**Kick-off memo: crab-shaped coding robot on wheels**

Our customer sells teaching sets to nurseries and infant schools. It bids for supply contracts every spring, and the price of a classroom set mostly decides them. It wants a small wheeled floor robot in the shape of a crab, with claws and stalked eyes. Children aged four to seven program it with printed cards. They start and pause it by hand, and it answers with sound and a simple lit picture on its top.

We plan 50,000 a year. The finished robot should cost us no more than €18.

What it must do and fit:

- Fit a storage tray space of 180 mm wide, 135 mm long and 115 mm high, and weigh no more than 450 g.
- Drive on the customer's mats, which have 150 mm squares. Each step takes 1.5 s at most and ends within 5 mm; turns are 90 degrees.
- Read the existing cards, 28 mm wide and up to 1 mm thick, with four marks 7 mm apart. They are held to the robot or laid on the floor, and it must drive over them.
- Swing its eyes at least 50 degrees each way. They needn't move separately.
- Play for 1.5 hours on a charge at an average of 1.5 W, and charge from a 5 V USB-C lead.

What it must survive, with nothing coming loose:

- drops from 850 mm
- a 110 N push on its top
- a 90 N pull on an eye or a claw
- a 50 N push on an eye from the front
- a 0.45 N m twist on an eye

Safety:

- No gap of 5 mm or more beside a turning wheel.
- The battery can be changed, but only with a tool, and the fasteners stay with the cover.
- It should stay upright when a child leans on its top.

Processes and suppliers are open.

**Design reasoning**

The abuse loads are far larger than the driving loads, so I start with them. The robot will weigh about 390 g, or 3.8 N. A child can push it with 110 N and twist an eye with 0.45 N m. Motors and gears sized for play must never see those loads.

**Where the wheels go**

The body is a drum, 120 mm across, with a raised deck for the picture and the controls and a housing behind it for the eyes. I could put the wheels under the drum. Even at the 135 mm length limit they would stand only about 53 mm from the middle, and they would need wells through the floor where the motors and the battery want to lie. The claws would still have to be made, as decoration. So I put a 45 mm wheel inside each claw. The wheels stand 141 mm apart, and the claw becomes the guard. The width comes to 159 mm.

Four wheels would scrub in every turn, and a fixed skid would drag on the mats. A bought ball castor with a 12 mm ball carries the tail, 46 mm behind the drum's centre; the axle lies 7.5 mm ahead of it. To climb a 1 mm card, a ball of 6 mm radius needs 0.66 of its load as a forward push. If it carried half the weight, that is 1.3 N. Two motors rated at 0.03 N m give 2 × 0.03 / 0.0225 = 2.7 N. The tyres, under the other half, need a friction of about 0.66 on the mat, which must be measured.

At 60 rpm the wheel runs π × 45 = 141 mm a second, so a 150 mm step takes 1.06 s and leaves 0.4 s for starting and stopping. A 30 rpm motor would miss the limit. I choose N20 gear motors with encoders, because timing alone can't hold 5 mm as the battery runs down.

A push at the deck's edge, 55 mm out, puts 110 × 125.5 / 141 = 98 N on one wheel. On the motor's shaft alone, with the wheel's middle 8.5 mm out, that would be 0.83 N m on a gearbox 9 mm long. So the wheel's hub turns in a journal of the inner claw and on a stub of the outer one, and the shaft drives it through its flat. Both bearings have about 0.17 mm of radial play, so the shaft feels a push before they do. It bends by less than 0.05 mm at 98 N, so the wheel needs more play on the shaft than in its bearings; that is to be tested.

The claw halves are solvent-welded. That saves screws and their assembly time, which the €18 needs, but a worn tyre means a new claw unit. A neck and two rails run from the claw into the drum, where a clamp and two screws hold the rails and the motor. A 90 N pull straight outward stresses the rails to about 7 MPa at the screw holes. A pull up or forward, or a wheel's 98 N, bends them; that has to be worked out.

**Eyes that a child will twist**

Two servos would be simplest, but the eyes needn't move separately, and the price favours one. A 9 g servo turns an 18-tooth pinion that drives one 22-tooth eye gear directly and the other through an idler, so the eyes mirror each other. The teeth are placed so that one gear moulding serves both sides.

The servo's 0.15 N m becomes 0.18 N m at an eye gear, well below a child's 0.45. A fixed drive could strip. Instead, a spring of about 35 N draws each eye disc onto its gear's journal, and this clutch slips at 0.045 N m. That needs a friction of about 0.17 on the two sliding faces, which must be measured. The rest of the twist goes to a 3 mm peg under the disc, 10 mm from the axis: 0.405 / 0.010 = 41 N, or 6 MPa in shear and about 15 in bending at its root. It stops the eye at 65 degrees; the servo uses 60. At each start the servo sweeps both eyes against their stops to time them. Slipping both clutches takes 0.09 N m, and I count on only 0.12 of the servo's 0.18.

A 50 N push on a ball acts 14.3 mm above the stalk's root and stresses it to about 20 MPa, and the flat tenon inside the ball to about 22. I use PC-ABS there, for the drops.

**Cards, picture and power**

One small board with four reflective sensors serves twice: over the floor at the front, and on a chute under the card slot. A funnel narrows from 35 to 29 mm for the 28 mm card, and ribs leave a gap of about 1.1 mm in front of the sensors. The floor reader sits in a pod whose underside is 2.8 mm above the floor, so a 1 mm card passes beneath.

The picture is 8 × 8 light dots, 4.4 mm apart, under a translucent panel. A white grid keeps each dot's light to itself.

Three AA rechargeable cells of about 27 g each would take the weight from 390 to about 449 g before their contacts, and they are 14.5 mm thick. A lithium polymer cell of 1.2 Ah weighs 22 g and is 6 mm thick. It holds 3.7 × 1.2 = 4.4 Wh, which is 3 hours at 1.5 W. It lies under the floor, pressed up by foam on a door. The door's screws have a thin waist in a 2.2 mm hole that their 2.5 mm thread can't fall through.

**Materials and making**

At 50,000 a year the plastic pieces are injection moulded, with drafted walls mostly 1.6 to 2.2 mm thick. ABS serves for the shells, since it is tough and takes a solvent weld. The deck panel is polycarbonate, because it must pass light and take the push. Wheels and eye gears are acetal, which runs dry; the pinion is PA6, so it meets the right eye gear and the idler as an unlike plastic. Only the idler and the left eye gear run acetal on acetal. The tyres are TPE, stretched over a ridge on the rim. Foam pieces are die-cut. Motors, servo, castor, cell, speaker and switches are bought.

**Putting it together**

The robot builds up as two halves. The shell takes the deck, eye housing, mouth light and card chute, all screwed from below or inside, so no screw shows on top. The base takes the castor, floor reader, speaker, drives and main board. Every lead has a keyed plug. Those to the upper half are long enough for it to stand behind the base while they are plugged in, and they fold away under the deck. Four screws from below close the body. The cell and its door go in last, so the battery can be changed without opening the robot.

**Check against the brief**

- Size: met, at 159 × 120 × 103 mm within 180 × 135 × 115. The feet still to be added may take up to 135 − 120 = 15 mm more length.
- Mass: met by estimate, at 390 g of 450.
- Step time: 1.06 s at full speed; the start and stop are to be tested.
- Step within 5 mm and 90-degree turns: to be tested, since tyre slip decides them.
- Cards: they fit the slot and pass under the pod, though a 1 mm card has under 0.1 mm to spare at the chute's foot, so the ribs there must move back. Reading them and driving over them are to be tested.
- Eye swing: met, at 60 degrees each way for the 50 asked.
- Play time: met by calculation, at 3 hours against 1.5.
- Charging: provided for; to be tested. The socket, the charger and the boards' other chips, light diodes and sensors aren't in the model yet. The 13.4 × 7.4 mm opening lets the USB-C plug's grip through.
- Start and pause buttons, sound and picture: all provided for; loudness and brightness are to be tested.
- Pull on a claw: straight outward, about 7 MPa in the rails and under 1 MPa in the weld; the weld is to be tested. The rails' bending under a pull up or forward has to be worked out.
- Pull on an eye: straight up, about 9 MPa in the 2.5 mm pin that holds the ball; forward, 22 × 90 / 50 = 40 MPa in the tenon, whose sharp root must be rounded; to be tested. The clutch spring closes up before the screw and washer take the full load. The ball's 10.5 mm offset adds to that load, so the screw's hold has to be worked out.
- Push and twist on an eye: stresses as above; to be tested.
- Push on the top, and drops: to be tested. The stalked eyes are the most exposed.
- Wheel gaps: met. Beside the tyre the gap is about 2.1 mm. On the wheel's inner side a straight claw foot would leave an opening about 6 mm high that leads in between the spokes. So the inner claw has a skirt, 24 mm wide, that reaches 3 mm below its foot. That leaves 6 − 3 = 3 mm, or √(2.1² + 3²) = 3.7 mm measured aslant, under 5 even with the wheel's 0.3 mm of end play each way, and the skirt still clears the cards.
- Battery cover: met. Its two screws need a screwdriver, and their 2.5 mm thread can't drop through the 2.2 mm holes.
- Staying upright: missed in places. The buttons' centres lie inside the triangle of wheels and castor, but the deck's front edge is some 23 mm ahead of where the pod touches down, and the eyes lie outside the triangle too. A hard push there tips the robot. Feet must stand out past the drum's edge, two at the front and one behind each eye, because the top leans outward before they touch the floor; they will show around the body. How far out they must stand, and how low they can reach and still clear the cards, has to be worked out and then tested with a push at each of these places. The model that follows doesn't have these feet, and it can't be released until it does.
- Cost: not costed, so the €18 stays open until every piece is priced. The single servo, the welded claws and the shared reader board serve it.

design.py (build123d, millimetres) builds the pieces and their assembly, and ends with product, the parts list, where each made piece names the folder of its shop programs. Its other words: bodies: what moves as one, the first standing still; joins: how the copies of a body hold; joints: a tree, each at 0 in the pose drawn; holds_by: the pair that keeps a setting, or hand, or load; stops: copies that meet at the end of a range; couples: gears, screws, belts and cables; rolls: how it runs on the floor; springs: their two ends; cables: drawn only; order: each copy with the way it comes from, and how far; show: about six seconds of the product at work; along: threaded on before the wire is fixed; yearly: how many are made in a year; spec: the ratings, loads, sizes and flows of such a product; drives: what moves each axis. Part 1 of 3:

FILE: design.py
"""A crab-shaped coding robot. Z is up, the mouth looks to -Y, the wheels turn about X."""

import math

from build123d import *


# Mouldings and their screws
WALL = 2.2
THIN_WALL = 1.6
RIB = 1.1
DRAFT = 1  # upright walls lean to leave the mould
LOW_DRAFT = 0.75  # on the tall walls
FIT_DRAFT = 0.6
PLAY = 0.2
INSIDE_R = 0.5
SCREW_D = 2.3  # thread-forming
PILOT_D = 1.8
PASS_D = 2.6
BOSS_D = 5
BOSS_CORE_D = 2.8
SCREW_L, LONG_SCREW_L = 8, 10  # the long one passes two pieces
PILOT_DEPTH = 7.4
SMALL_D, SMALL_L, SMALL_PILOT_D, SMALL_PASS_D, SMALL_BOSS_D = 2, 6, 1.6, 2.5, 4.4  # thread-forming, where a pilot is shallow
END_PLAY = 0.3
PCB = 1.6

# Drum
DRUM_R = 60
DRUM_FOOT = 13.5
SHOULDER = 47
STEP_R = 0.8
FACET_Y, FACET_ANGLE = 56.5, 25
PAD_HALF, PAD_MID, PAD_X = 10.5, 33.5, 60.7
SHELL_RIB_ANGLES, SHELL_RIB_W = (-150, -120, -105, -75, -60, -30, 10, 40, 55, 70, 110, 125, 140, 170), 2.6
POSTS_FRONT = [(-36, -36), (36, -36)]
POSTS_REAR = [(-46, 22), (46, 22)]
POST_D, POST_FOOT, POST_PILOT = 5.4, 35.5, 9
PORT_W, PORT_H = 13.4, 7.4  # passes the grip of a USB-C plug

# Deck
DECK_R = 57.5
DECK_BACK = 7.7
DECK_CORNER = 11.7
DECK_TOP = 75.5
DECK_RIM = 1.9
TRAY_TOP = 63
TRAY_WINDOW = (19, 9)
LEDGE_ANGLES, LEDGE_XS, LEDGE_W = (-155, -130, -90, -50, -25), (-29, 0, 29), 1.7
PANEL_TOP = 75.2
GATE_RELIEF_W, GATE_RELIEF = 8, 0.4  # in the rear rim, for the stub of the panel's gate
PANEL_SKIN = 1.2  # over the light dots
PANEL_FRONT_SCREWS = [(-42, -24), (42, -24)]
BUTTON_X, BUTTON_Y = 45, -4.4
BUTTON_D, BUTTON_TOP = 15, 77.7
BUTTON_RING_D, BUTTON_LINE, BUTTON_MARK = 12, 0.5, 0.3
PLAY_SIDE = 5.6
PAUSE_LONG, PAUSE_WIDE, PAUSE_APART = 5.6, 0.9, 2.9
BUTTON_FLANGE_D, BUTTON_FLANGE_T, BUTTON_WALL = 17, 1, 1.3
PLUNGER_D, BACKING_D = 2.6, 2.6
SKIRT_GAP = 0.9  # over the board, so that a cap pressed at its edge still works its switch
PLAY_KEYS, PAUSE_KEYS, KEY_D = (150, 270), (0, 180), 1.4
DOT_PITCH, DOT_D, DOTS_Y = 4.4, 3.2, -31.3
DOTS = 8  # each way
GRID_W = 36.4
MOUTH_FOOT, MOUTH_TOP = 42.5, 46.2
MOUTH_HALF_FOOT, MOUTH_HALF_TOP = 15.4, 16.6
MOUTH_SCREWS = [(-20, -47.5), (20, -47.5)]
MOUTH_BACK, MOUTH_LAMP_Y, MOUTH_LAMP_Z = -52, -51, 40

# Card slot
SLOT_W, SLOT_FRONT, SLOT_BACK = 29, 8.5, 11.6
FUNNEL_HALF, FUNNEL_FRONT, FUNNEL_BACK, FUNNEL_TOP = 17.5, 7.9, 15.5, 56.5  # leads a leaning card into the slot
GUIDE_X, GUIDE_W, GUIDE_NOSE, GUIDE_TOP = 17, 3.2, 11.4, 73.8
GUIDE_FOOT_W, GUIDE_FOOT_T = 7, 1.5
CHUTE_FOOT, CHUTE_MID, CHUTE_WALL, CHUTE_EAR_T = 32, 37.7, 1.5, 1.8
CHUTE_SCREW_X, CHUTE_FACE = 27, 4.5
CHUTE_RIB_XS, CARD_GAP, CARD_RAMP = (-7, 0, 7), 1.4, 28  # for cards up to 1 thick

# Rear housing
EYE_X, EYE_Y = 21, 32.7
PLINTH_HALF, PLINTH_TOP, PLINTH_BLEND = 18.8, 57, 2
HOUSING_HALF, HOUSING_TOP, HOUSING_FLOOR_T = 19.6, 75.8, 2.2
HOUSING_NOTCH, HOUSING_EDGE = 14, 0.3
SLIT_X, SLIT_W = 30.7, 1.8
SLIT_END = 20.4  # inside the wall
LINER_T = 1.4
PLATE_T = 1.6
FIELD_HALF, FIELD_T, PLATE_RIB_T = 15.9, 2.6, 2  # the plate's thicker middle
HOUSING_SCREWS, HOUSING_TIE = [(-29, 23.5), (29, 23.5)], 8
HOUSING_PEGS, PEG_D = [(-13, 22), (13, 22)], 3
PLATE_SCREWS = [(-34, EYE_Y), (34, EYE_Y)]

# Eyes
DISC_D, DISC_TOP_D, DISC_H = 36.2, 32.6, 2.4
DISC_LIP, DISC_SINK = 0.6, 0.3
DISC_BOSS_D, DISC_BOSS_H = 29, 0.7
STALK_D, STALK_OFFSET = 7.2, 10.5
BALL_D, BALL_Z, BALL_WALL = 21.8, 92.5, 2  # a ball is two welded halves with a seam
CROSS_LONG, CROSS_WIDE, CROSS_PROUD, CROSS_SUNK, CROSS_PEG_D = 14.8, 3.1, 0.3, 0.7, 3
STALK_TOP, STALK_CORE_D, TENON_W, TENON_T, TENON_TOP = 85, 3.6, 7, 4, 100.3
JAW_X, JAW_T, JAW_L, JAW_TOP = 2.2, 1.3, 7, 90  # ribs in the ball that take a twist at the tenon's root
EYE_PIN_D, EYE_PIN_Z, EYE_PIN_L = 2.6, 97.3, 7
JOURNAL_D, SPIGOT_D, SPIGOT_BORE = 9.6, 5.4, 5.8
# Each eye slips on its gear at 0.045 N m: a spring of 35 N draws the disc onto the gear's journal
CLUTCH_WIRE, CLUTCH_D, CLUTCH_COILS, CLUTCH_FREE, CLUTCH_FITTED, CLUTCH_WEB = 1, 8.5, 2, 7.9, 5, 1.4
EYE_SWING, EYE_STOP = 60, 65  # as the servo turns them, and to their stops
STOP_ARM, STOP_PEG_D, STOP_SLOT_W = 10, 3, 3.5
MODULE, EYE_TEETH, PINION_TEETH, BACKLASH, GEAR_W = 0.8, 22, 18, 0.28, 5
TOOTH_LEAD, TOOTH_THINNING = 0.8, 0.6  # the teeth are pointed where they slide into mesh
GEAR_WEB, EYE_RECESS_D, SMALL_RECESS_D, PINION_HUB_H = 2.4, 12.2, 9.6, 4.5
IDLER_PIN_D, IDLER_PIN_L = 2, 14

# Claws and wheels
CLAW_X, AXLE_Y, CLAW_Z = 70.5, -7.5, 26
CLAW_R, CLAW_HALF, CLAW_CROWN = 27.7, 9.2, 10.5
CLAW_FOOT, CLAW_FOOT_DRAFT = 9.3, 3
CLAW_SKIRT_W, CLAW_SKIRT_H = 24, 3  # below the inner claw's foot, to keep fingers from the spokes
CLAW_WALL = 2.2
SIDE_R, SIDE_SINK = 21.1, 0.7
NOTCH_W, NOTCH_END, NOTCH_DROP, NOTCH_TILT, NOTCH_EDGE = 3.6, 1.5, 1.5, 2, 0.3
INNER_NOTCH_END, NOTCH_WALL, NOTCH_DRAFT = 13, 1.1, 3
TONGUE_W, TONGUE_H, TONGUE_PLAY = 0.9, 1.2, 0.15  # weld step
TYRE_D, TYRE_W, TYRE_EDGE = 45, 9, 1.6
TYRE_GAP, TYRE_STRETCH = 0.7, 0.45
RIM_D, RIDGE_H, RIDGE_W, SPOKES = 41, 0.7, 2, 6
HUB_D, HUB_JOURNAL_D, HUB_HALF, HUB_END = 7.6, 6.4, 5, 7.3
STUB_D, STUB_L, STUB_CORE_D = 6, 3.3, 3.2
NECK_L, NECK_WALL = 8.8, 1.6
RAIL_HALF, RAIL_T, RAIL_TOP, RAIL_END = 11, 3, 25.9, 43.5
CLAMP_X, CLAMP_SCREW_Y = 48, 8.6

# Base
FLOOR_TOP = 15.9
BASE_RIM_TOP = 19
BASE_RIB_YS, BASE_RIB_T, BASE_RIB_TOP = (-15.8, 13.5), 1.6, 21
GUSSET_X, GUSSET_L = 46.5, 12
TOWER_BORE, TOWER_SEAT = 5.6, 1.8
BAY_L, BAY_W, BAY_Y = 53, 35, 2
WELL_SIZE, WELL_X, WELL_TOP = (25.4, 27), 13.3, 23  # over the bay: room for two fingers on the cell's plug, and for its lead
DOOR_T, DOOR_EDGE, DOOR_LIP, DOOR_SCREW_X = 2.6, 0.8, 1.5, 33.5
DOOR_WELL_D, DOOR_HOLE_D, DOOR_COLLAR_D, DOOR_COLLAR_BORE = 5.6, 2.2, 6, 3  # the hole is narrower than the screw's thread
EAR_SEAT = 6  # under the heads of the door's and the keeper's screws
PAD_SIZE, PAD_CORNER, PAD_T, PAD_SQUEEZE = (42, 28), 3, 3, 0.9
CASTER_Y, KEEPER_SCREW_X, KEEPER_FOOT, KEEPER_BORE = 46, 16.2, 3.2, 15
POD_Y, POD_FOOT, POD_SEAT, POD_LAND = -29, 2.8, 6.8, 5.6
SPEAKER_AT, RETAINER_SEAT, RETAINER_EAR = (-23, 31.5), 21, 17.5
GASKET_BORE, GASKET_T, GASKET_SQUEEZE = 23, 2, 0.65
GRILLE_D, GRILLE_RINGS = 2.4, ((0, 1), (4.1, 6), (8.2, 12))
SWITCH_AT, KNOB, SLIDER_FLANGE, SLIDER_SPARE = (16, 30), (4, 3.6, 1.5), (13, 8, 1.2), 0.5

# Boards
MAIN_Z, MAIN_HOLE_D = 26, 2.7
MAIN_HALF_OUTLINE = [(27, -19.5), (27, 42), (14.5, 54.5), (8, 54.5), (6, 56.5)]
MAIN_SCREWS = [(-23, -15.5), (23, -15.5), (-10.5, 50), (10.5, 50)]
USB_MOUTH_Y, USB_MID = 57.5, 1.6
DISPLAY_TOP = 67.5
DISPLAY_HALF_OUTLINE = [(21, -50.5), (34, -38), (34, -17), (37.5, -13.5), (49, -13.5), (53, -9.5), (53, -2), (48, 3), (37.5, 3), (30, -4.5)]
DISPLAY_SCREWS = [(-33, -9), (33, -9), (-24, -40), (24, -40)]
READER_L, READER_NEAR, READER_FAR, READER_SCREW_X, READER_SCREW_L = 46, 4.5, 8, 19.5, 5
SENSOR_XS, SENSOR_WINDOW = (-10.5, -3.5, 3.5, 10.5), (4.8, 4.6)
BOARD_CORNER = 1.5
MOTOR_SOCKETS = [(-11.5, -15.5), (11.5, -15.5)]
READER_SOCKETS = [(-19.5, -7.5), (19.5, -7.5)]
DISPLAY_SOCKET, MOUTH_SOCKET, SERVO_SOCKET = (0, -8.5), (-23, 36), (-18, 44)
SPEAKER_SOCKET, CELL_SOCKET = (-22.5, 22), (14, BAY_Y)
READER_SOCKET_Y = 5.8

# Bought units, to their data sheets
MOTOR_W, MOTOR_H, GEARBOX_L, CAN_L, MOTOR_BACK = 12, 10, 9, 15, 33  # N20
SHAFT_D, SHAFT_FLAT, SHAFT_L = 3, 2.5, 10
SERVO_L, SERVO_W, SERVO_EARS, SERVO_EAR_T, SERVO_HOLES = 22.8, 12.2, 32.3, 2.5, 27.8  # 9 g micro servo
SERVO_UP, SERVO_DOWN, SERVO_AXIS, SERVO_COLLAR_D, SERVO_COLLAR_H = 6.8, 15.9, 6.1, 11.6, 4
SPLINE_D, SPLINE_ROOT_D, SPLINE_TEETH, SPLINE_H, SPLINE_HOLE = 4.8, 4.3, 21, 3, 5
CELL_L, CELL_W, CELL_T = 51.5, 34, 6  # 603450
SPEAKER_D, SPEAKER_H, SPEAKER_RIM_T = 28, 5, 1.1
TACT_W, TACT_H, TACT_BODY_H, TACT_KEY_D, TACT_TRAVEL = 6, 4.3, 3.5, 3.5, 0.25
SLIDE_BODY, SLIDE_LEVER, SLIDE_TRAVEL, SLIDE_LEGS = (8.6, 4.4, 4.5), (2, 1.5, 4), 2, 8.2
CASTER_D, CASTER_CUP_D, CASTER_UP, CASTER_OUT, CASTER_RIM_D, CASTER_RIM_T, CASTER_LIP = 12, 18, 9.5, 6.5, 22, 2, 2.5  # ball castor 12
CAPTIVE_D, CAPTIVE_PITCH, CAPTIVE_L, CAPTIVE_THREAD, CAPTIVE_WAIST, CAPTIVE_HEAD_D, CAPTIVE_HEAD_H = 2.5, 0.45, 8, 3, 1.8, 5, 2.1  # DIN 7964
INSERT_D, INSERT_L = 3.5, 4
WASHER_D, WASHER_BORE, WASHER_T = 9, 3.2, 0.8  # ISO 7093 M3
LAMP_D = 3
JST_PH, JST_ZH = (2, 3.9, 4.5, 6, 8), (1.5, 3, 3.5, 4.5, 5.8)  # pitch, ends, width, socket's height, height with its plug


def lean(height, angle=DRAFT):
    """How far a drafted wall leans over that height."""
    return abs(height) * math.tan(math.radians(angle))


def polar(radius, angle, centre=(0, 0)):
    return centre[0] + radius * math.cos(math.radians(angle)), centre[1] + radius * math.sin(math.radians(angle))


def drum_radius(z):
    """The drum has its nominal size half way up its wall."""
    return DRUM_R + ((DRUM_FOOT + SHOULDER) / 2 - z) * lean(1, LOW_DRAFT)


# Sizes that follow from those above
CEILING = SHOULDER - WALL
TRAY_FOOT = TRAY_TOP - WALL
PANEL_FOOT = PANEL_TOP - WALL
BUTTON_Z = PANEL_FOOT - END_PLAY
DECK_SPREAD = lean(DECK_TOP - SHOULDER)
FLOOR_FOOT = FLOOR_TOP - WALL
AXLE_Z = TYRE_D / 2
SIDE_H = CLAW_HALF - SIDE_SINK
MOTOR_X = CLAW_X - SIDE_H
NECK_TOP = AXLE_Z + MOTOR_H / 2 + NECK_WALL
MOUTH_SEAT = MOUTH_TOP - PLAY / 2
SLOT_Y = (SLOT_FRONT + SLOT_BACK) / 2
HOUSING_FLOOR = PLINTH_TOP + HOUSING_FLOOR_T
PLATE_FOOT = HOUSING_TOP - PLATE_T
FIELD_FOOT = HOUSING_TOP - FIELD_T
DISC_FOOT = HOUSING_TOP + END_PLAY
DISC_SEAT = DISC_FOOT - DISC_BOSS_H
SERVO_Z = PLINTH_TOP - SERVO_EAR_T
SERVO_BOSS_TOP = SERVO_Z + SCREW_L + 1
SPLINE_TOP = SERVO_Z + SERVO_UP + SERVO_COLLAR_H + SPLINE_H
GEAR_Z = SPLINE_TOP - SPLINE_H + 0.3
GEAR_TOP = GEAR_Z + GEAR_W
IDLER_PIN_FOOT = PLATE_FOOT - PLAY - IDLER_PIN_L
PINION_X = MODULE * PINION_TEETH / 2
MESH_ANGLE = math.degrees(math.acos((EYE_X - PINION_X) / (MODULE * (EYE_TEETH + PINION_TEETH) / 2)))
PINION_Y = EYE_Y + lean(EYE_X - PINION_X, MESH_ANGLE)
EYE_PHASE = 90 / EYE_TEETH  # a quarter pitch lets one gear serve both eyes
PINION_TURN = -MESH_ANGLE + 180 / PINION_TEETH - (EYE_PHASE + MESH_ANGLE) * EYE_TEETH / PINION_TEETH
IDLER_TURN = 180 / PINION_TEETH - PINION_TURN
SERVO_MID = PINION_X + SERVO_L / 2 - SERVO_AXIS
MAIN_TOP = MAIN_Z + PCB
PORT_Z = MAIN_TOP + USB_MID
CLUTCH_FOOT = GEAR_TOP - CLUTCH_WEB - CLUTCH_FITTED
BAY_ROOF = FLOOR_TOP - THIN_WALL
CELL_Z = BAY_ROOF - CELL_T
BAY_FOOT = CELL_Z - PAD_T + PAD_SQUEEZE
INSERT_Z = EAR_SEAT + CAPTIVE_L - CAPTIVE_THREAD
SPEAKER_SEAT = FLOOR_TOP + GASKET_T - GASKET_SQUEEZE
BUTTONS = [(-BUTTON_X, BUTTON_Y), (BUTTON_X, BUTTON_Y)]
EYES = [(-EYE_X, EYE_Y), (EYE_X, EYE_Y)]
GUIDE_SCREWS = [(-GUIDE_X, 0), (GUIDE_X, 0)]
CHUTE_SCREWS = [(-CHUTE_SCREW_X, SLOT_Y), (CHUTE_SCREW_X, SLOT_Y)]
SERVO_SCREWS = [(SERVO_MID + side * SERVO_HOLES / 2, PINION_Y) for side in (-1, 1)]
CLAMP_SCREWS = [(side * CLAMP_X, AXLE_Y + way * CLAMP_SCREW_Y) for side in (-1, 1) for way in (-1, 1)]
DOOR_SCREWS = [(-DOOR_SCREW_X, BAY_Y), (DOOR_SCREW_X, BAY_Y)]
KEEPER_SCREWS = [(-KEEPER_SCREW_X, CASTER_Y), (KEEPER_SCREW_X, CASTER_Y)]
POD_SCREWS = [(-READER_SCREW_X, POD_Y), (READER_SCREW_X, POD_Y)]
RETAINER_SCREWS = [polar(RETAINER_EAR, turn, SPEAKER_AT) for turn in (0, 180)]
CASTER = [(0, CASTER_Y)]
POD_MID = POD_Y + (READER_FAR - READER_NEAR) / 2
POD_ROOM = (READER_L + 2, READER_NEAR + READER_FAR + 1.6)
ORIGIN = [(0, 0)]
ON_FLOOR = (Align.CENTER, Align.CENTER, Align.MIN)
HANGING = (Align.CENTER, Align.CENTER, Align.MAX)


# Features that many pieces share; each works on the part that is being built


def level(z):
    return Plane.XY.offset(z)


def prism(outline, root, tip, angle=DRAFT, mode=Mode.ADD):
    """Extrudes an outline from the height of its root, and drafts it so that it narrows toward its tip."""
    with BuildPart() as block:
        extrude(level(root) * outline, amount=tip - root, dir=(0, 0, 1))
        if angle:
            draft(block.faces() - block.faces().filter_by(Plane.XY), level(root), math.copysign(angle, tip - root))
    return add(block.part, mode=mode)


def room(outline, mouth, floor, angle=DRAFT):
    """A drafted pocket with a round corner at its floor."""
    with BuildPart() as core:
        prism(outline, mouth, floor, angle)
        fillet(edges_at(core, floor), INSIDE_R)
    add(core.part, mode=Mode.SUBTRACT)


def bosses(places, d, root, tip, angle=DRAFT, mode=Mode.ADD):
    """Drafted rounds, d across at their tips."""
    radii = [d / 2 + lean(tip - root, angle), d / 2]
    with Locations(*[(x, y, min(root, tip)) for x, y in places]):
        Cone(*(radii if tip > root else radii[::-1]), abs(tip - root), align=ON_FLOOR, mode=mode)


def bores(places, d, start, end):
    with Locations(*[(x, y, min(start, end)) for x, y in places]):
        Cylinder(d / 2, abs(end - start), align=ON_FLOOR, mode=Mode.SUBTRACT)


def pilots(places, mouth, floor, d=PILOT_D):
    """Cored holes, d across half way down, with a lead-in at the mouth."""
    taper = lean(floor - mouth, FIT_DRAFT)
    bosses(places, d - taper, mouth, floor, FIT_DRAFT, Mode.SUBTRACT)
    bosses(places, d + taper - 0.02, mouth, mouth + math.copysign(0.4, floor - mouth), 35, Mode.SUBTRACT)


def circle(d):
    with BuildSketch() as outline:
        Circle(d / 2)
    return outline.sketch


def oblong(length, width, corner, at=(0, 0)):
    with BuildSketch() as outline:
        with Locations(at):
            RectangleRounded(length, width, corner)
    return outline.sketch


def stadium(half, apart=2 * EYE_X, at=(0, EYE_Y)):
    with BuildSketch() as outline:
        with Locations(at):
            SlotCenterToCenter(apart, 2 * half)
    return outline.sketch


def flatted(d, flat):
    """A round with one flat, that far from its centre toward +Y."""
    with BuildSketch() as outline:
        Circle(d / 2)
        split(bisect_by=Plane.XZ.offset(-flat))
    return outline.sketch


def deck_outline(grow):
    back = DECK_BACK + grow
    half = math.sqrt((DECK_R + grow) ** 2 - back ** 2)
    with BuildSketch() as outline:
        with BuildLine():
            Line((-half, back), (half, back))
            ThreePointArc((-half, back), (0, -DECK_R - grow), (half, back))
        make_face()
        fillet(outline.vertices().group_by(Axis.Y)[-1], DECK_CORNER + grow)
    return outline.sketch


def edges_at(builder, z):
    return builder.edges().filter_by(lambda edge: abs(edge.bounding_box().min.Z - z) + abs(edge.bounding_box().max.Z - z) < 1e-3)


# Body


def claw_pads(half, reach):
    """An arch across the drum above the claws' necks; its ends face the claws."""
    foot = half + lean(PAD_MID - RAIL_TOP)
    with BuildPart() as pads:
        with BuildSketch(Plane.YZ.shift_origin((0, AXLE_Y, 0))):
            with BuildLine():
                Polyline((half, PAD_MID), (foot, RAIL_TOP), (-foot, RAIL_TOP), (-half, PAD_MID))
                ThreePointArc((-half, PAD_MID), (0, PAD_MID + half), (half, PAD_MID))
            make_face()
        extrude(amount=reach + 1, both=True)
        prism(oblong(2 * reach, 2 * DRUM_R, 5), RAIL_TOP, SHOULDER, LOW_DRAFT, Mode.INTERSECT)
    return pads.part


def neck_gates():
    """The stepped openings that the claws' rails and necks pass, open at the drum's foot."""
    with BuildPart() as gates:
        prism(oblong(2 * CLAW_X, 2 * (RAIL_HALF + 4 * PLAY), 1, (0, AXLE_Y)), DRUM_FOOT, RAIL_TOP + 2 * PLAY, 3)
        prism(oblong(2 * CLAW_X - 3, MOTOR_W + 2 * (NECK_WALL + 2 * PLAY), 1, (0, AXLE_Y)), RAIL_TOP, NECK_TOP + PLAY / 2, 3)
    return gates.part


def plinth():
    """The rear housing's stand; its blend runs out at the drum's edge."""
    edge = drum_radius(SHOULDER) - STEP_R - 0.05
    with BuildPart() as stand:
        prism(stadium(PLINTH_HALF + PLINTH_BLEND + 0.3), SHOULDER - 1, SHOULDER, 0)
        prism(stadium(PLINTH_HALF), SHOULDER, PLINTH_TOP)
        fillet(stand.faces().filter_by(Plane.XY).sort_by(Axis.Z)[1].inner_wires()[0].edges(), PLINTH_BLEND)
        with BuildSketch(Plane.XZ):
            Polygon((0, CEILING), (edge, CEILING), (edge, SHOULDER), (edge - 0.7, SHOULDER + 1.4), (edge - 0.9, DECK_TOP), (0, DECK_TOP), align=None)
        revolve(axis=Axis.Z, mode=Mode.INTERSECT)
    return stand.part


def mouth_bar(grow, back):
    """The mouth's section, wider at its top, drawn out from y = back toward the front."""
    with BuildPart() as bar:
        with BuildSketch(Plane.XZ.offset(-back)):
            low, high = MOUTH_HALF_FOOT + grow, MOUTH_HALF_TOP + grow
            Polygon((-low, MOUTH_FOOT - grow), (low, MOUTH_FOOT - grow), (high, MOUTH_TOP + grow), (-high, MOUTH_TOP + grow), align=None)
        extrude(amount=DRUM_R)
    return bar.part


def port_bar():
    with BuildPart() as bar:
        with BuildSketch(Plane.XZ.offset(-DRUM_R + 2 * WALL)):
            with Locations((0, PORT_Z)):
                RectangleRounded(PORT_W, PORT_H, 2.5)
        extrude(amount=-DRUM_R)
    return bar.part


def guide_bars():
    with BuildPart() as bars:
        with BuildSketch(Plane.XZ.offset(-DECK_BACK + WALL + 1)):
            with Locations(*[(x, TRAY_TOP) for x, _ in GUIDE_SCREWS]):
                Rectangle(GUIDE_W + PLAY, GUIDE_TOP + PLAY - TRAY_TOP, align=(Align.CENTER, Align.MIN))
        extrude(amount=-2 * DRUM_R)
    return bars.part


def card_funnel(top):
    """Widens from the slot at the ceiling until it runs out in the deck's wall and the plinth, and under the guides; cut off at that height."""
    with BuildPart() as funnel:
        with BuildSketch(level(CEILING)):
            add(oblong(SLOT_W, SLOT_BACK - SLOT_FRONT, INSIDE_R, (0, SLOT_Y)))
        with BuildSketch(level(FUNNEL_TOP)):
            add(oblong(2 * FUNNEL_HALF, FUNNEL_BACK - FUNNEL_FRONT, INSIDE_R, (0, (FUNNEL_FRONT + FUNNEL_BACK) / 2)))
        loft(ruled=True)
        if top < FUNNEL_TOP:
            split(bisect_by=level(top), keep=Keep.BOTTOM)
    return funnel.part


def funnel_walls():
    with BuildPart() as walls:
        back = EYE_Y - PLINTH_HALF + 1
        prism(oblong(2 * (FUNNEL_HALF + RIB + PLAY), back - DECK_BACK + 1, 0.3, (0, (back + DECK_BACK - 1) / 2)), SHOULDER, FUNNEL_TOP)
        add(card_funnel(FUNNEL_TOP), mode=Mode.SUBTRACT)
    return walls.part


def servo_window(length):
    return oblong(length, SERVO_W + 0.6, 0.6, (SERVO_MID, PINION_Y))


def make_body_shell():
    with BuildPart() as shell:
        # drum, deck and plinth
        bosses(ORIGIN, 2 * drum_radius(SHOULDER), DRUM_FOOT, SHOULDER, LOW_DRAFT)
        fillet(edges_at(shell, SHOULDER), STEP_R)
        prism(deck_outline(DECK_SPREAD), SHOULDER, DECK_TOP)
        fillet(shell.faces().filter_by(Plane.XY).sort_by(Axis.Z)[1].inner_wires()[0].edges(), STEP_R)
        room(deck_outline(-DECK_RIM), DECK_TOP, TRAY_TOP, LOW_DRAFT)
        fillet(shell.faces().sort_by(Axis.Z)[-1].outer_wire().edges(), 0.7)
        fillet(shell.faces().sort_by(Axis.Z)[-1].inner_wires()[0].edges(), 0.3)
        add(plinth())
        add(card_funnel(SHOULDER + PLINTH_BLEND), mode=Mode.SUBTRACT)
        add(funnel_walls())
        add(claw_pads(PAD_HALF, PAD_X))
        with Locations(Location((0, FACET_Y, SHOULDER), (-FACET_ANGLE, 0, 0))):
            Box(DRUM_R, 10, 5, align=(Align.CENTER, Align.MIN, Align.MIN), mode=Mode.SUBTRACT)
        # the rooms inside
        room(circle(2 * (drum_radius(DRUM_FOOT) - WALL)), DRUM_FOOT, CEILING, LOW_DRAFT)
        room(deck_outline(DECK_SPREAD - WALL), CEILING, TRAY_FOOT)
        room(stadium(PLINTH_HALF - WALL), CEILING, PLINTH_TOP - WALL)
        add(claw_pads(PAD_HALF - WALL, PAD_X - WALL), mode=Mode.SUBTRACT)
        add(neck_gates(), mode=Mode.SUBTRACT)
        for angle in SHELL_RIB_ANGLES:  # their ends back the base's rim
            rib = oblong(SHELL_RIB_W + 1.2, RIB + 0.5, 0.4, (drum_radius(CEILING) - WALL - SHELL_RIB_W / 2 + 1, 0))
            prism(Rot(0, 0, angle) * rib, CEILING, BASE_RIM_TOP + 0.15, FIT_DRAFT)
        # posts and bosses; the long ones are tied to the deck's wall and cored from the tray
        for x, y in POSTS_FRONT + MOUTH_SCREWS:
            reach = DECK_R - WALL + 0.6 - math.hypot(x, y)
            tie = oblong(reach, RIB + 0.5, 0.3, (math.hypot(x, y) + reach / 2, 0))
            prism(Rot(0, 0, math.degrees(math.atan2(y, x))) * tie, TRAY_FOOT, SHOULDER, FIT_DRAFT)
        bosses(POSTS_FRONT, POST_D, TRAY_FOOT, POST_FOOT, LOW_DRAFT)
        bosses(POSTS_REAR, POST_D, CEILING, POST_FOOT, LOW_DRAFT)
        bosses(POSTS_FRONT, BOSS_CORE_D, TRAY_TOP, POST_FOOT + POST_PILOT, LOW_DRAFT, Mode.SUBTRACT)
        pilots(POSTS_FRONT + POSTS_REAR, POST_FOOT, POST_FOOT + POST_PILOT)
        bosses(MOUTH_SCREWS, BOSS_D, TRAY_FOOT, MOUTH_SEAT, LOW_DRAFT)
        bosses(MOUTH_SCREWS, BOSS_CORE_D, TRAY_TOP, MOUTH_SEAT + PILOT_DEPTH, LOW_DRAFT, Mode.SUBTRACT)
        pilots(MOUTH_SCREWS, MOUTH_SEAT, MOUTH_SEAT + PILOT_DEPTH)
        chute_seat = CHUTE_MID + CHUTE_EAR_T / 2
        bosses(CHUTE_SCREWS, BOSS_D, CEILING, chute_seat)
        pilots(CHUTE_SCREWS, chute_seat, chute_seat + PILOT_DEPTH)
        bosses(HOUSING_PEGS, PEG_D - PLAY, PLINTH_TOP, HOUSING_FLOOR, 2)
        # ledges under the deck panel, and a post under each button that backs the board
        bosses(BUTTONS, BACKING_D, TRAY_TOP, DISPLAY_TOP - PCB - END_PLAY, 3)
        ledge = oblong(2 * LEDGE_W, RIB + 0.3, 0.3)
        for place in [Rot(0, 0, angle) * Pos(DECK_R - DECK_RIM, 0) for angle in LEDGE_ANGLES] + [Pos(x, DECK_BACK - DECK_RIM) * Rot(0, 0, 90) for x in LEDGE_XS]:
            prism(place * ledge, TRAY_TOP, PANEL_FOOT - PLAY / 2, LOW_DRAFT)
        prism(oblong(GATE_RELIEF_W, 2, 0.8, (0, DECK_BACK - DECK_RIM + GATE_RELIEF - 1)), DECK_TOP, PANEL_FOOT - PLAY / 2, mode=Mode.SUBTRACT)
        # openings
        bores(PANEL_FRONT_SCREWS + GUIDE_SCREWS, PASS_D, TRAY_FOOT, TRAY_TOP)
        prism(oblong(*TRAY_WINDOW, 2, DISPLAY_SOCKET), TRAY_FOOT, TRAY_TOP, 0, Mode.SUBTRACT)
        bores(HOUSING_SCREWS + PLATE_SCREWS, PASS_D, PLINTH_TOP - WALL, PLINTH_TOP)
        prism(servo_window(SERVO_EARS + 0.8), PLINTH_TOP - WALL, PLINTH_TOP, 0, Mode.SUBTRACT)
        add([mouth_bar(0, MOUTH_BACK), port_bar()], mode=Mode.SUBTRACT)
        with Locations((0, DECK_BACK, TRAY_TOP)):
            deck_wall = Box(DRUM_R, 3 * WALL, DECK_TOP, align=ON_FLOOR, mode=Mode.PRIVATE)
        add(guide_bars() & deck_wall, mode=Mode.SUBTRACT)
    return shell.part


def well_outline(grow):
    return oblong(*[size + 2 * grow for size in WELL_SIZE], 2 + grow, (WELL_X, BAY_Y))


def make_base():
    radius = drum_radius(FLOOR_FOOT) - WALL - PLAY
    towers = POSTS_FRONT + POSTS_REAR
    with BuildPart() as base:
        # floor with its rim, and the tabs that close the shell under the claws
        bosses(ORIGIN, 2 * (radius - lean(BASE_RIM_TOP - FLOOR_FOOT)), FLOOR_FOOT, BASE_RIM_TOP)
        room(circle(2 * (radius - THIN_WALL)), BASE_RIM_TOP, FLOOR_TOP)
        prism(oblong(3 * DRUM_R, 2 * RAIL_HALF + 1, 1, (0, AXLE_Y)), BASE_RIM_TOP, FLOOR_TOP, 2, Mode.SUBTRACT)
        with BuildPart() as tabs:
            bosses(ORIGIN, 2 * drum_radius(RAIL_TOP - RAIL_T), FLOOR_FOOT, RAIL_TOP - RAIL_T - 2 * PLAY, LOW_DRAFT)
            bosses(ORIGIN, 2 * radius, RAIL_TOP, FLOOR_TOP, mode=Mode.SUBTRACT)
            prism(oblong(3 * DRUM_R, 2 * (RAIL_HALF + 3 * PLAY), 1, (0, AXLE_Y)), FLOOR_FOOT, RAIL_TOP, 3, Mode.INTERSECT)
            prism(oblong(4 * DRUM_R, MOTOR_W + 2 * (NECK_WALL + 2 * PLAY), 1, (0, AXLE_Y)), RAIL_TOP, FLOOR_TOP, mode=Mode.SUBTRACT)
        # ribs across the floor and along it
        front, rear = BASE_RIB_YS
        prism(oblong(2 * CLAMP_X, BASE_RIB_T, 0.3, (0, front)), FLOOR_TOP, BASE_RIB_TOP)
        prism(oblong(2 * math.sqrt((radius - 1) ** 2 - rear ** 2), BASE_RIB_T, 0.3, (0, rear)), FLOOR_TOP, BASE_RIB_TOP)
        end = CASTER_Y - CASTER_CUP_D / 2 - 0.5
        prism(oblong(BASE_RIB_T, end - front, 0.3, (0, (end + front) / 2)), FLOOR_TOP, BASE_RIB_TOP - PLAY)
        for x, y in POSTS_FRONT:
            prism(oblong(BASE_RIB_T, front - y, 0.3, (x, (front + y) / 2)), FLOOR_TOP, BASE_RIB_TOP - PLAY)
        # towers that take the shell's posts
        bosses(towers, TOWER_BORE + 2 * THIN_WALL - 0.4, FLOOR_TOP, POST_FOOT + 1)
        bosses(towers, TOWER_BORE, FLOOR_FOOT, POST_FOOT - TOWER_SEAT, mode=Mode.SUBTRACT)
        bosses(towers, POST_D + 0.3, POST_FOOT + 1, POST_FOOT, 12, Mode.SUBTRACT)
        bores(towers, PASS_D, FLOOR_FOOT, POST_FOOT)
        # seats of the drive units and of the main board
        for side in (-1, 1):
            prism(oblong(GUSSET_L, BASE_RIB_T, 0.3, (side * GUSSET_X, AXLE_Y + CLAMP_SCREW_Y)), FLOOR_TOP, BASE_RIB_TOP)
        bosses(CLAMP_SCREWS, 2 * SCREW_D, FLOOR_TOP, RAIL_TOP - RAIL_T)
        pilots(CLAMP_SCREWS, RAIL_TOP - RAIL_T, FLOOR_TOP)
        bosses(MAIN_SCREWS, BOSS_D, FLOOR_TOP, MAIN_Z)
        pilots(MAIN_SCREWS, MAIN_Z, FLOOR_TOP)
        # battery bay; a walled well rises from it to the cell's socket and keeps the lead from the motor
        spread = 2 * lean(BAY_ROOF - BAY_FOOT)
        prism(oblong(BAY_L + 2 * THIN_WALL + spread, BAY_W + 2 * THIN_WALL + spread, 2.6, (0, BAY_Y)), FLOOR_FOOT, BAY_FOOT)
        room(oblong(BAY_L + spread, BAY_W + spread, 1, (0, BAY_Y)), BAY_FOOT, BAY_ROOF)
        prism(well_outline(THIN_WALL), FLOOR_TOP, WELL_TOP)
        prism(well_outline(0), BAY_ROOF, WELL_TOP, mode=Mode.SUBTRACT)
        fillet([edge for wire in base.faces().filter_by(lambda face: abs(face.center().Z - BAY_ROOF) < 1e-3)[0].inner_wires() for edge in wire.edges()], 0.4)
        bosses(DOOR_SCREWS, 2 * INSERT_D, FLOOR_FOOT, INSERT_Z)
        bores(DOOR_SCREWS, INSERT_D, INSERT_Z, FLOOR_TOP)
        # socket of the ball castor, whose rim seats on its mouth
        bosses(CASTER, CASTER_RIM_D - 2 * PLAY, FLOOR_FOOT, CASTER_OUT)
        pilots(CASTER, CASTER_OUT, FLOOR_TOP, CASTER_CUP_D + END_PLAY)
        bosses(KEEPER_SCREWS, BOSS_D, FLOOR_FOOT, EAR_SEAT + THIN_WALL)
        pilots(KEEPER_SCREWS, EAR_SEAT + THIN_WALL, EAR_SEAT + SCREW_L + 0.6)
        # pod of the floor reader; its round front edge stops the robot nodding, and a land in it parts the sensors
        mouth = [size + 2 * lean(FLOOR_TOP - POD_FOOT) for size in POD_ROOM]
        prism(oblong(*[size + 2 * THIN_WALL for size in mouth], 3.6, (0, POD_MID)), FLOOR_FOOT, POD_FOOT)
        fillet(edges_at(base, POD_FOOT), THIN_WALL)
        room(oblong(*mouth, 2, (0, POD_MID)), FLOOR_TOP, POD_FOOT + THIN_WALL)
        prism(oblong(2 * (SENSOR_XS[-1] + RIB) + SENSOR_WINDOW[0], SENSOR_WINDOW[1] + 2 * RIB, 1.5, (0, POD_Y)), POD_FOOT + THIN_WALL, POD_LAND)
        bosses(POD_SCREWS, BOSS_D, POD_FOOT + THIN_WALL, POD_SEAT)
        pilots(POD_SCREWS, POD_SEAT, POD_FOOT, SMALL_PILOT_D)
        for x in SENSOR_XS:
            prism(oblong(*SENSOR_WINDOW, 0.8, (x, POD_Y)), POD_FOOT, POD_LAND, 0, Mode.SUBTRACT)
        # speaker seat and grille
        bosses([SPEAKER_AT], SPEAKER_D + 3, FLOOR_TOP, SPEAKER_SEAT + 1.6)
        bosses([SPEAKER_AT], SPEAKER_D + 0.3, SPEAKER_SEAT + 1.6, FLOOR_TOP, 2, Mode.SUBTRACT)
        bores([polar(r, 360 * k / count, SPEAKER_AT) for r, count in GRILLE_RINGS for k in range(count)], GRILLE_D, FLOOR_FOOT, FLOOR_TOP)
        bosses(RETAINER_SCREWS, BOSS_D, FLOOR_TOP, RETAINER_SEAT)
        pilots(RETAINER_SCREWS, RETAINER_SEAT, FLOOR_TOP - 0.6, SMALL_PILOT_D)
        # slot of the power slider, longer than the switch's travel
        prism(oblong(KNOB[0] + SLIDE_TRAVEL + 2 * SLIDER_SPARE, KNOB[1] + 2 * PLAY, 0.3, SWITCH_AT), FLOOR_FOOT, FLOOR_TOP, 0, Mode.SUBTRACT)
    return base.part


def make_battery_door():
    """It goes on either way round. Each screw's waist lies in a narrow hole, and its thread backs into the collar above."""
    seat = EAR_SEAT - BAY_FOOT
    ears, ear_d = [(x, 0) for x, _ in DOOR_SCREWS], DOOR_WELL_D + 2 * THIN_WALL
    with BuildPart() as door:
        with BuildSketch():
            RectangleRounded(BAY_L + 2 * THIN_WALL, BAY_W + 2 * THIN_WALL, 2.6)
            SlotCenterToCenter(2 * DOOR_SCREW_X, ear_d + 0.8)
        extrude(amount=-DOOR_T)
        chamfer(edges_at(door, -DOOR_T), DOOR_EDGE)
        bosses(ears, ear_d, 0, seat + THIN_WALL, 3)
        bosses(ears, DOOR_COLLAR_D, seat + THIN_WALL, INSERT_Z - BAY_FOOT, 3)
        bosses(ears, DOOR_WELL_D, -DOOR_T, seat, 3, Mode.SUBTRACT)
        bosses(ears, DOOR_COLLAR_BORE, INSERT_Z - BAY_FOOT, seat + THIN_WALL, mode=Mode.SUBTRACT)
        bores(ears, DOOR_HOLE_D, seat, seat + THIN_WALL)
        # lips that locate it in the bay, under the cell
        for side in (-1, 1):
            prism(oblong(RIB, BAY_W - PLAY, 0.4, (side * (BAY_L - RIB - PLAY) / 2, 0)), 0, DOOR_LIP, 3)
    return door.part


def make_cell_pad():  # soft foam that takes up the cell's swelling and the door's give, at its free thickness
    with BuildPart() as pad:
        with BuildSketch():
            RectangleRounded(*PAD_SIZE, PAD_CORNER)
        extrude(amount=PAD_T)
    return pad.part


def make_ball_keeper():
    """A ring under the castor's rim."""
    inner, lip, top = CASTER_RIM_D / 2 + PLAY, CASTER_OUT - CASTER_RIM_T - PLAY / 2, EAR_SEAT + THIN_WALL
    outer = inner + THIN_WALL
    with BuildPart() as keeper:
        with BuildSketch(Plane.XZ):
            Polygon((KEEPER_BORE / 2, KEEPER_FOOT), (inner + 0.5, KEEPER_FOOT), (outer, lip), (outer + 0.1, EAR_SEAT), (outer, top), (inner + 0.2, top), (inner, lip),
                    (KEEPER_BORE / 2 + 0.1, lip), align=None)
        revolve(axis=Axis.Z)
        with BuildSketch(level(EAR_SEAT)):
            SlotCenterToCenter(2 * KEEPER_SCREW_X, 6.4)
            Circle(inner + 0.8, mode=Mode.SUBTRACT)
        extrude(amount=THIN_WALL)
        bores([(x, 0) for x, _ in KEEPER_SCREWS], PASS_D, EAR_SEAT, top)
    return keeper.part


def make_speaker_gasket():  # foam, at its free thickness
    with BuildPart() as gasket:
        with BuildSketch():
            Circle(SPEAKER_D / 2)
            Circle(GASKET_BORE / 2, mode=Mode.SUBTRACT)
        extrude(amount=GASKET_T)
    return gasket.part


def make_speaker_retainer():
    reach = RETAINER_SEAT - SPEAKER_SEAT - SPEAKER_RIM_T
    with BuildPart() as retainer:
        with BuildSketch():
            Circle(SPEAKER_D / 2 + 1)
            SlotCenterToCenter(2 * RETAINER_EAR, 6.4)
        extrude(amount=THIN_WALL)
        bosses(ORIGIN, SPEAKER_D - 0.4, 0, -reach)
        bosses(ORIGIN, SPEAKER_D - 3.2, THIN_WALL, -reach, mode=Mode.SUBTRACT)
        bores([(-RETAINER_EAR, 0), (RETAINER_EAR, 0)], SMALL_PASS_D, 0, THIN_WALL)
    return retainer.part


def make_power_slider():
    top = MAIN_Z - SLIDE_BODY[2] - END_PLAY - FLOOR_TOP
    socket_size = [size + END_PLAY for size in SLIDE_LEVER[:2]]
    with BuildPart() as slider:
        prism(oblong(*SLIDER_FLANGE[:2], 1), 0, SLIDER_FLANGE[2], 0)
        prism(oblong(*KNOB[:2], 0.6), 0, -WALL - KNOB[2])
        prism(oblong(*[size + 2.8 for size in socket_size], 0.8), SLIDER_FLANGE[2], top)
        with BuildSketch(level(top)):
            Rectangle(*socket_size)
        extrude(amount=-SLIDE_LEVER[2], taper=FIT_DRAFT, mode=Mode.SUBTRACT)
        chamfer(slider.faces().sort_by(Axis.Z)[-1].inner_wires()[0].edges(), 0.4)
    return slider.part


def motor_bed():
    """The room for the motor's can under its clamp."""
    with BuildPart() as bed:
        with BuildSketch(Plane.YZ):
            with Locations((0, AXLE_Z - RAIL_TOP)):
                add(flatted(MOTOR_W + 0.1, MOTOR_H / 2 + 0.03))
        extrude(amount=CAN_L, both=True)
    return bed.part


def make_motor_clamp():
    length = 2 * (MOTOR_X - GEARBOX_L - CLAMP_X)
    with BuildPart() as clamp:
        prism(oblong(length, 2 * RAIL_HALF + 1, 1), 0, THIN_WALL)
        prism(oblong(length - 0.4, MOTOR_W + 0.4, 1), THIN_WALL, AXLE_Z - RAIL_TOP + MOTOR_H / 2 + THIN_WALL, 3)
        add(motor_bed(), mode=Mode.SUBTRACT)
        bores([(0, -CLAMP_SCREW_Y), (0, CLAMP_SCREW_Y)], PASS_D, 0, THIN_WALL)
    return clamp.part


def make_mouth():
    """A light guide; its lamp stands in the socket underneath."""
    ear_foot = MOUTH_SEAT - WALL
    (ear_x, ear_y), lamp = MOUTH_SCREWS[1], [(0, MOUTH_LAMP_Y)]
    with BuildPart() as mouth:
        add(mouth_bar(-PLAY / 2, MOUTH_BACK - 1))
        bosses(ORIGIN, 2 * drum_radius(MOUTH_FOOT) - 0.2, MOUTH_TOP, MOUTH_FOOT, mode=Mode.INTERSECT)
        with BuildSketch(level(MOUTH_SEAT)):
            Polygon((-ear_x + 6, MOUTH_BACK - 1.5), (ear_x - 6, MOUTH_BACK - 1.5), (ear_x + 3, ear_y - 2), (ear_x + 3, ear_y + 3.5), (-ear_x - 3, ear_y + 3.5), (-ear_x - 3, ear_y - 2), align=None)
        extrude(amount=-WALL)
        bosses(lamp, LAMP_D + 2.6, MOUTH_SEAT, MOUTH_LAMP_Z)
        pilots(lamp, MOUTH_LAMP_Z, ear_foot + 0.5, LAMP_D + 0.1)
        bores(MOUTH_SCREWS, PASS_D, ear_foot, MOUTH_SEAT)
    return mouth.part


# Deck


def button_keys(at, angles):
    return [polar(BUTTON_FLANGE_D / 2 + 0.3, angle, at) for angle in angles]


def make_deck_panel():
    with BuildPart() as panel:
        prism(deck_outline(-DECK_RIM - PLAY), PANEL_FOOT, PANEL_TOP)
        fillet(edges_at(panel, PANEL_TOP), 0.3)
        bores(BUTTONS, BUTTON_D + 2 * PLAY, PANEL_FOOT, PANEL_TOP)
        # underside
        prism(oblong(GRID_W + PLAY, GRID_W + PLAY, 1.5, (0, DOTS_Y)), PANEL_FOOT, PANEL_TOP - PANEL_SKIN, 3, Mode.SUBTRACT)
        for places, foot in ((PANEL_FRONT_SCREWS, TRAY_TOP), (GUIDE_SCREWS, TRAY_TOP + GUIDE_FOOT_T)):
            bosses(places, 2 * SCREW_D, PANEL_FOOT, foot, LOW_DRAFT)
            pilots(places, foot, PANEL_FOOT + 0.5)
        bosses(DISPLAY_SCREWS, SMALL_BOSS_D, PANEL_FOOT, DISPLAY_TOP, LOW_DRAFT)
        pilots(DISPLAY_SCREWS, DISPLAY_TOP, PANEL_FOOT + 0.5, SMALL_PILOT_D)
        bosses(button_keys(BUTTONS[0], PLAY_KEYS) + button_keys(BUTTONS[1], PAUSE_KEYS), KEY_D, PANEL_FOOT, PANEL_FOOT - WALL, 2)
    return panel.part


def button(symbol, keys):
    """A cap that rests on its switch's key, with its flange's top on z = 0."""
    top, skirt = BUTTON_TOP - BUTTON_Z, DISPLAY_TOP + SKIRT_GAP - BUTTON_Z
    with BuildPart() as cap:
        bosses(ORIGIN, BUTTON_D - 2 * lean(top), 0, top)
        fillet(edges_at(cap, top), 0.5)
        with BuildSketch(level(top)):
            Circle((BUTTON_RING_D + BUTTON_LINE) / 2)
            Circle((BUTTON_RING_D - BUTTON_LINE) / 2, mode=Mode.SUBTRACT)
            add(symbol)
        extrude(amount=-BUTTON_MARK, mode=Mode.SUBTRACT)
        # under the panel
        bosses(ORIGIN, BUTTON_FLANGE_D, 0, -BUTTON_FLANGE_T)
        bosses(ORIGIN, BUTTON_D - PLAY, -BUTTON_FLANGE_T, skirt)
        room(circle(BUTTON_D - 2 * BUTTON_WALL), skirt, top - THIN_WALL, LOW_DRAFT)
        bosses(ORIGIN, PLUNGER_D, top - THIN_WALL, DISPLAY_TOP + TACT_H - BUTTON_Z)
        bores(button_keys((0, 0), keys), KEY_D + 2 * PLAY, 0, -BUTTON_FLANGE_T)
    return cap.part


def make_play_button():
    with BuildSketch() as triangle:
        Triangle(a=PLAY_SIDE, b=PLAY_SIDE, c=PLAY_SIDE, rotation=-90)
        fillet(triangle.vertices(), 0.4)
    return button(triangle.sketch, PLAY_KEYS)


def make_pause_button():
    with BuildSketch() as bars:
        with GridLocations(PAUSE_APART, 0, 2, 1):
            SlotOverall(PAUSE_LONG, PAUSE_WIDE, rotation=90)
    return button(bars.sketch, PAUSE_KEYS)


def dot_places():
    return [((column - (DOTS - 1) / 2) * DOT_PITCH, (row - (DOTS - 1) / 2) * DOT_PITCH) for row in range(DOTS) for column in range(DOTS)]


def make_light_grid():
    height = PANEL_TOP - PANEL_SKIN - DISPLAY_TOP - 0.04
    with BuildPart() as grid:
        prism(oblong(GRID_W + 2 * lean(height, LOW_DRAFT), GRID_W + 2 * lean(height, LOW_DRAFT), 1.8), 0, height, LOW_DRAFT)
        bosses(dot_places(), DOT_D, 0, height, LOW_DRAFT, Mode.SUBTRACT)
    return grid.part


def make_card_guide():
    """A fin through the deck's rear wall; its foot lies under a boss of the panel."""
    wall, height, under_panel = DECK_BACK - DECK_RIM, GUIDE_TOP - TRAY_TOP, PANEL_FOOT - 1 - TRAY_TOP
    inside = wall - 0.3
    with BuildPart() as guide:
        prism(oblong(GUIDE_W, GUIDE_NOSE - wall, 1.3, (0, (GUIDE_NOSE + wall) / 2)), 0, height, LOW_DRAFT)
        fillet(edges_at(guide, height), 0.8)
        prism(oblong(GUIDE_W - 0.8, 3.4, 0.4, (0, wall + 0.3)), 0, under_panel - 0.5, LOW_DRAFT)
        prism(oblong(GUIDE_FOOT_W, GUIDE_FOOT_T + 0.2, 0.4, (0, inside - GUIDE_FOOT_T / 2 - 0.1)), 0, under_panel, LOW_DRAFT)
        prism(oblong(GUIDE_FOOT_W - 1, inside + 2.6, 1, (0, (inside - 3.4) / 2)), 0, GUIDE_FOOT_T, 3)
        bores(ORIGIN, PASS_D, 0, GUIDE_FOOT_T)
    return guide.part


def chute_cores():
    """The sensors' windows and the pilot holes for the reader's screws, open to -Y."""
    with BuildPart() as cores:
        with BuildSketch(Plane.XZ.offset((SLOT_BACK - SLOT_FRONT) / 2 - 0.5)):
            with Locations(*[(x, 0) for x in SENSOR_XS]):
                RectangleRounded(*SENSOR_WINDOW, 0.8)
        extrude(amount=10)
        with BuildSketch(Plane.XZ.offset(SLOT_Y - CHUTE_FACE - SMALL_L)):
            with GridLocations(2 * READER_SCREW_X, 0, 2, 1):
                Circle(SMALL_PILOT_D / 2)
        extrude(amount=10)
    return cores.part

def make_card_chute():
    """The black pocket under the slot; its origin is level with the reader's sensors."""
    top, foot = CEILING - PLAY - CHUTE_MID, CHUTE_FOOT - CHUTE_MID
    length, width = SLOT_W + 0.4, SLOT_BACK - SLOT_FRONT + 0.4
    with BuildPart() as chute:
        outside = oblong(length + 2 * CHUTE_WALL, width + 2 * CHUTE_WALL, 1.5)
        prism(outside, 0, top)
        prism(outside, 0, foot)
        with BuildSketch():
            SlotCenterToCenter(2 * CHUTE_SCREW_X, 6)
        extrude(amount=CHUTE_EAR_T / 2, both=True)
        with BuildSketch(Plane.XZ.offset(SLOT_Y - CHUTE_FACE)):
            with GridLocations(2 * READER_SCREW_X, 0, 2, 1):
                Circle(SMALL_BOSS_D / 2)
        extrude(amount=-SMALL_L - 1.3)
        prism(oblong(length, width, 0.5), top, foot + CHUTE_WALL, LOW_DRAFT, Mode.SUBTRACT)
        with BuildPart():  # ramped ribs lead the card up to the sensors
            for x in CHUTE_RIB_XS:
                prism(oblong(RIB + 0.2, width - CARD_GAP + 0.6, 0.3, (x, CARD_GAP / 2 + 0.1)), foot + CHUTE_WALL, top, FIT_DRAFT)
            with Locations(Location((0, CARD_GAP - width / 2, SENSOR_WINDOW[1] / 2), (-CARD_RAMP, 0, 0))):
                Box(SLOT_W, 10, 20, align=(Align.CENTER, Align.MAX, Align.CENTER), mode=Mode.SUBTRACT)
        add(chute_cores(), mode=Mode.SUBTRACT)
        bores([(x, 0) for x, _ in CHUTE_SCREWS], PASS_D, -CHUTE_EAR_T, CHUTE_EAR_T)
    return chute.part


# Rear housing and eyes


def housing_slits():
    """The slits for the liner's hooks, as bars that run out toward the front."""
    with BuildPart() as slits:
        for side in (-1, 1):
            prism(oblong(SLIT_W + 0.4, DRUM_R, INSIDE_R, (side * SLIT_X, SLIT_END - DRUM_R / 2)), HOUSING_TOP, HOUSING_FLOOR, LOW_DRAFT)
    return slits.part


def housing_notch():
    with BuildPart() as notch:
        prism(oblong(HOUSING_NOTCH, 6, 0.5, (0, EYE_Y + HOUSING_HALF)), HOUSING_TOP, PLATE_FOOT, 5)
    return notch.part


def make_rear_housing():
    with BuildPart() as housing:
        prism(stadium(HOUSING_HALF), HOUSING_TOP, PLINTH_TOP, LOW_DRAFT)
        fillet(edges_at(housing, PLINTH_TOP), 0.7)
        room(stadium(HOUSING_HALF - THIN_WALL), HOUSING_TOP, HOUSING_FLOOR, LOW_DRAFT)
        chamfer(edges_at(housing, HOUSING_TOP), HOUSING_EDGE)
        add([housing_slits(), housing_notch()], mode=Mode.SUBTRACT)
        # ledges that the eye plate lies on, so that a push on an eye doesn't twist it, and the floor
        for x, y in EYES:
            for way in (-1, 1):
                prism(oblong(RIB + 0.1, 2.6, 0.3, (x, y + way * (FIELD_HALF + 1.4))), HOUSING_FLOOR, PLATE_FOOT, FIT_DRAFT)
        for x, y in HOUSING_SCREWS:  # a rib ties each boss to the wall beyond the slit
            prism(oblong(HOUSING_TIE, RIB + 0.1, 0.3, (x + math.copysign(HOUSING_TIE / 2, x), y)), HOUSING_FLOOR, PLINTH_TOP + PILOT_DEPTH - PLAY, FIT_DRAFT)
        bosses(HOUSING_SCREWS, BOSS_D, HOUSING_FLOOR, PLINTH_TOP + PILOT_DEPTH)
        pilots(HOUSING_SCREWS, PLINTH_TOP, PLINTH_TOP + PILOT_DEPTH)
        bosses(SERVO_SCREWS, SMALL_BOSS_D, HOUSING_FLOOR, SERVO_BOSS_TOP)
        pilots(SERVO_SCREWS, PLINTH_TOP, SERVO_BOSS_TOP, SMALL_PILOT_D)
        bosses([(-PINION_X, PINION_Y)], BOSS_D, HOUSING_FLOOR, GEAR_Z)
        pilots([(-PINION_X, PINION_Y)], GEAR_Z, IDLER_PIN_FOOT, IDLER_PIN_D + 0.08)
        prism(servo_window(SERVO_L + 0.4), PLINTH_TOP, HOUSING_FLOOR, 0, Mode.SUBTRACT)
        bores(PLATE_SCREWS, PASS_D, PLINTH_TOP, HOUSING_FLOOR)
        bores(HOUSING_PEGS, PEG_D + 0.1, PLINTH_TOP, HOUSING_FLOOR)
    return housing.part


def make_slot_liner():
    """The white plate on the housing's front; its ends hook through the slits."""
    face, back = HOUSING_HALF + 0.05, HOUSING_HALF - THIN_WALL - 0.35
    with BuildPart() as liner:
        with BuildSketch(level(HOUSING_FLOOR)):
            add(stadium(face + LINER_T))
            add(stadium(back - LINER_T), mode=Mode.SUBTRACT)
            with Locations((0, EYE_Y)):
                Rectangle(2 * SLIT_X + LINER_T, 4 * HOUSING_HALF, align=(Align.CENTER, Align.MAX), mode=Mode.INTERSECT)
            add((stadium(face) - stadium(back)) & oblong(2 * SLIT_X - LINER_T, 4 * DRUM_R, 1), mode=Mode.SUBTRACT)
            add(stadium(face - 1) & oblong(2 * SLIT_X - 6, 4 * DRUM_R, 1), mode=Mode.SUBTRACT)
        extrude(amount=PLATE_FOOT - PLAY / 2 - HOUSING_FLOOR, taper=FIT_DRAFT)
    return liner.part


def stop_slots(grow=0):
    """An arc on the inner side of each eye's bush; the disc's peg meets its ends."""
    half = EYE_STOP - math.degrees(((STOP_SLOT_W - STOP_PEG_D) / 2 - lean(DISC_SEAT - FIELD_FOOT)) / STOP_ARM)
    with BuildSketch() as slots:
        for eye, inward in zip(EYES, (0, 180)):
            with BuildLine(mode=Mode.PRIVATE) as arc:
                CenterArc(eye, STOP_ARM, inward - half, 2 * half)
            SlotArc(arc.edge(), STOP_SLOT_W + 2 * grow)
    return slots.sketch


def make_eye_plate():
    idler = [(-PINION_X, PINION_Y)]
    bush_top, bush_foot = DISC_SEAT - 0.05, GEAR_TOP + END_PLAY
    with BuildPart() as plate:
        prism(stadium(HOUSING_HALF - THIN_WALL - 0.15), HOUSING_TOP, PLATE_FOOT)
        # middle field, dishes under the discs with the slots that stop them, a rib, bushes, posts and the idler's upper seat
        prism(stadium(FIELD_HALF), PLATE_FOOT, FIELD_FOOT, 20)
        bosses(EYES, DISC_BOSS_D + 1, HOUSING_TOP, DISC_SEAT - PLAY, 10, Mode.SUBTRACT)
        prism(stop_slots(), DISC_SEAT - PLAY, FIELD_FOOT, 0, Mode.SUBTRACT)
        prism(oblong(2 * PLATE_SCREWS[1][0], PLATE_RIB_T, 0.3, (0, EYE_Y)), FIELD_FOOT, bush_foot + PLAY, 0)
        bosses(EYES, JOURNAL_D + 2.8, FIELD_FOOT, bush_foot)
        bosses(EYES, JOURNAL_D + 2.8, DISC_SEAT - PLAY, bush_top, 5)
        pilots(EYES, bush_foot, bush_top, JOURNAL_D + PLAY)
        bosses(PLATE_SCREWS, BOSS_D, FIELD_FOOT, HOUSING_FLOOR, LOW_DRAFT)
        bosses(PLATE_SCREWS, BOSS_CORE_D, HOUSING_TOP, HOUSING_FLOOR + PILOT_DEPTH, LOW_DRAFT, Mode.SUBTRACT)
        pilots(PLATE_SCREWS, HOUSING_FLOOR, HOUSING_FLOOR + PILOT_DEPTH)
        bosses(idler, SMALL_BOSS_D, FIELD_FOOT, bush_foot + 0.1)
        pilots(idler, bush_foot + 0.1, PLATE_FOOT + PLAY, IDLER_PIN_D + 0.15)
    return plate.part


def tenon_core():
    with BuildPart() as core:
        with BuildSketch(Plane.XZ.offset(-TENON_T)):
            with Locations((STALK_OFFSET, EYE_PIN_Z - DISC_FOOT)):
                Circle((EYE_PIN_D + PLAY) / 2)
        extrude(amount=DISC_D)
    return core.part
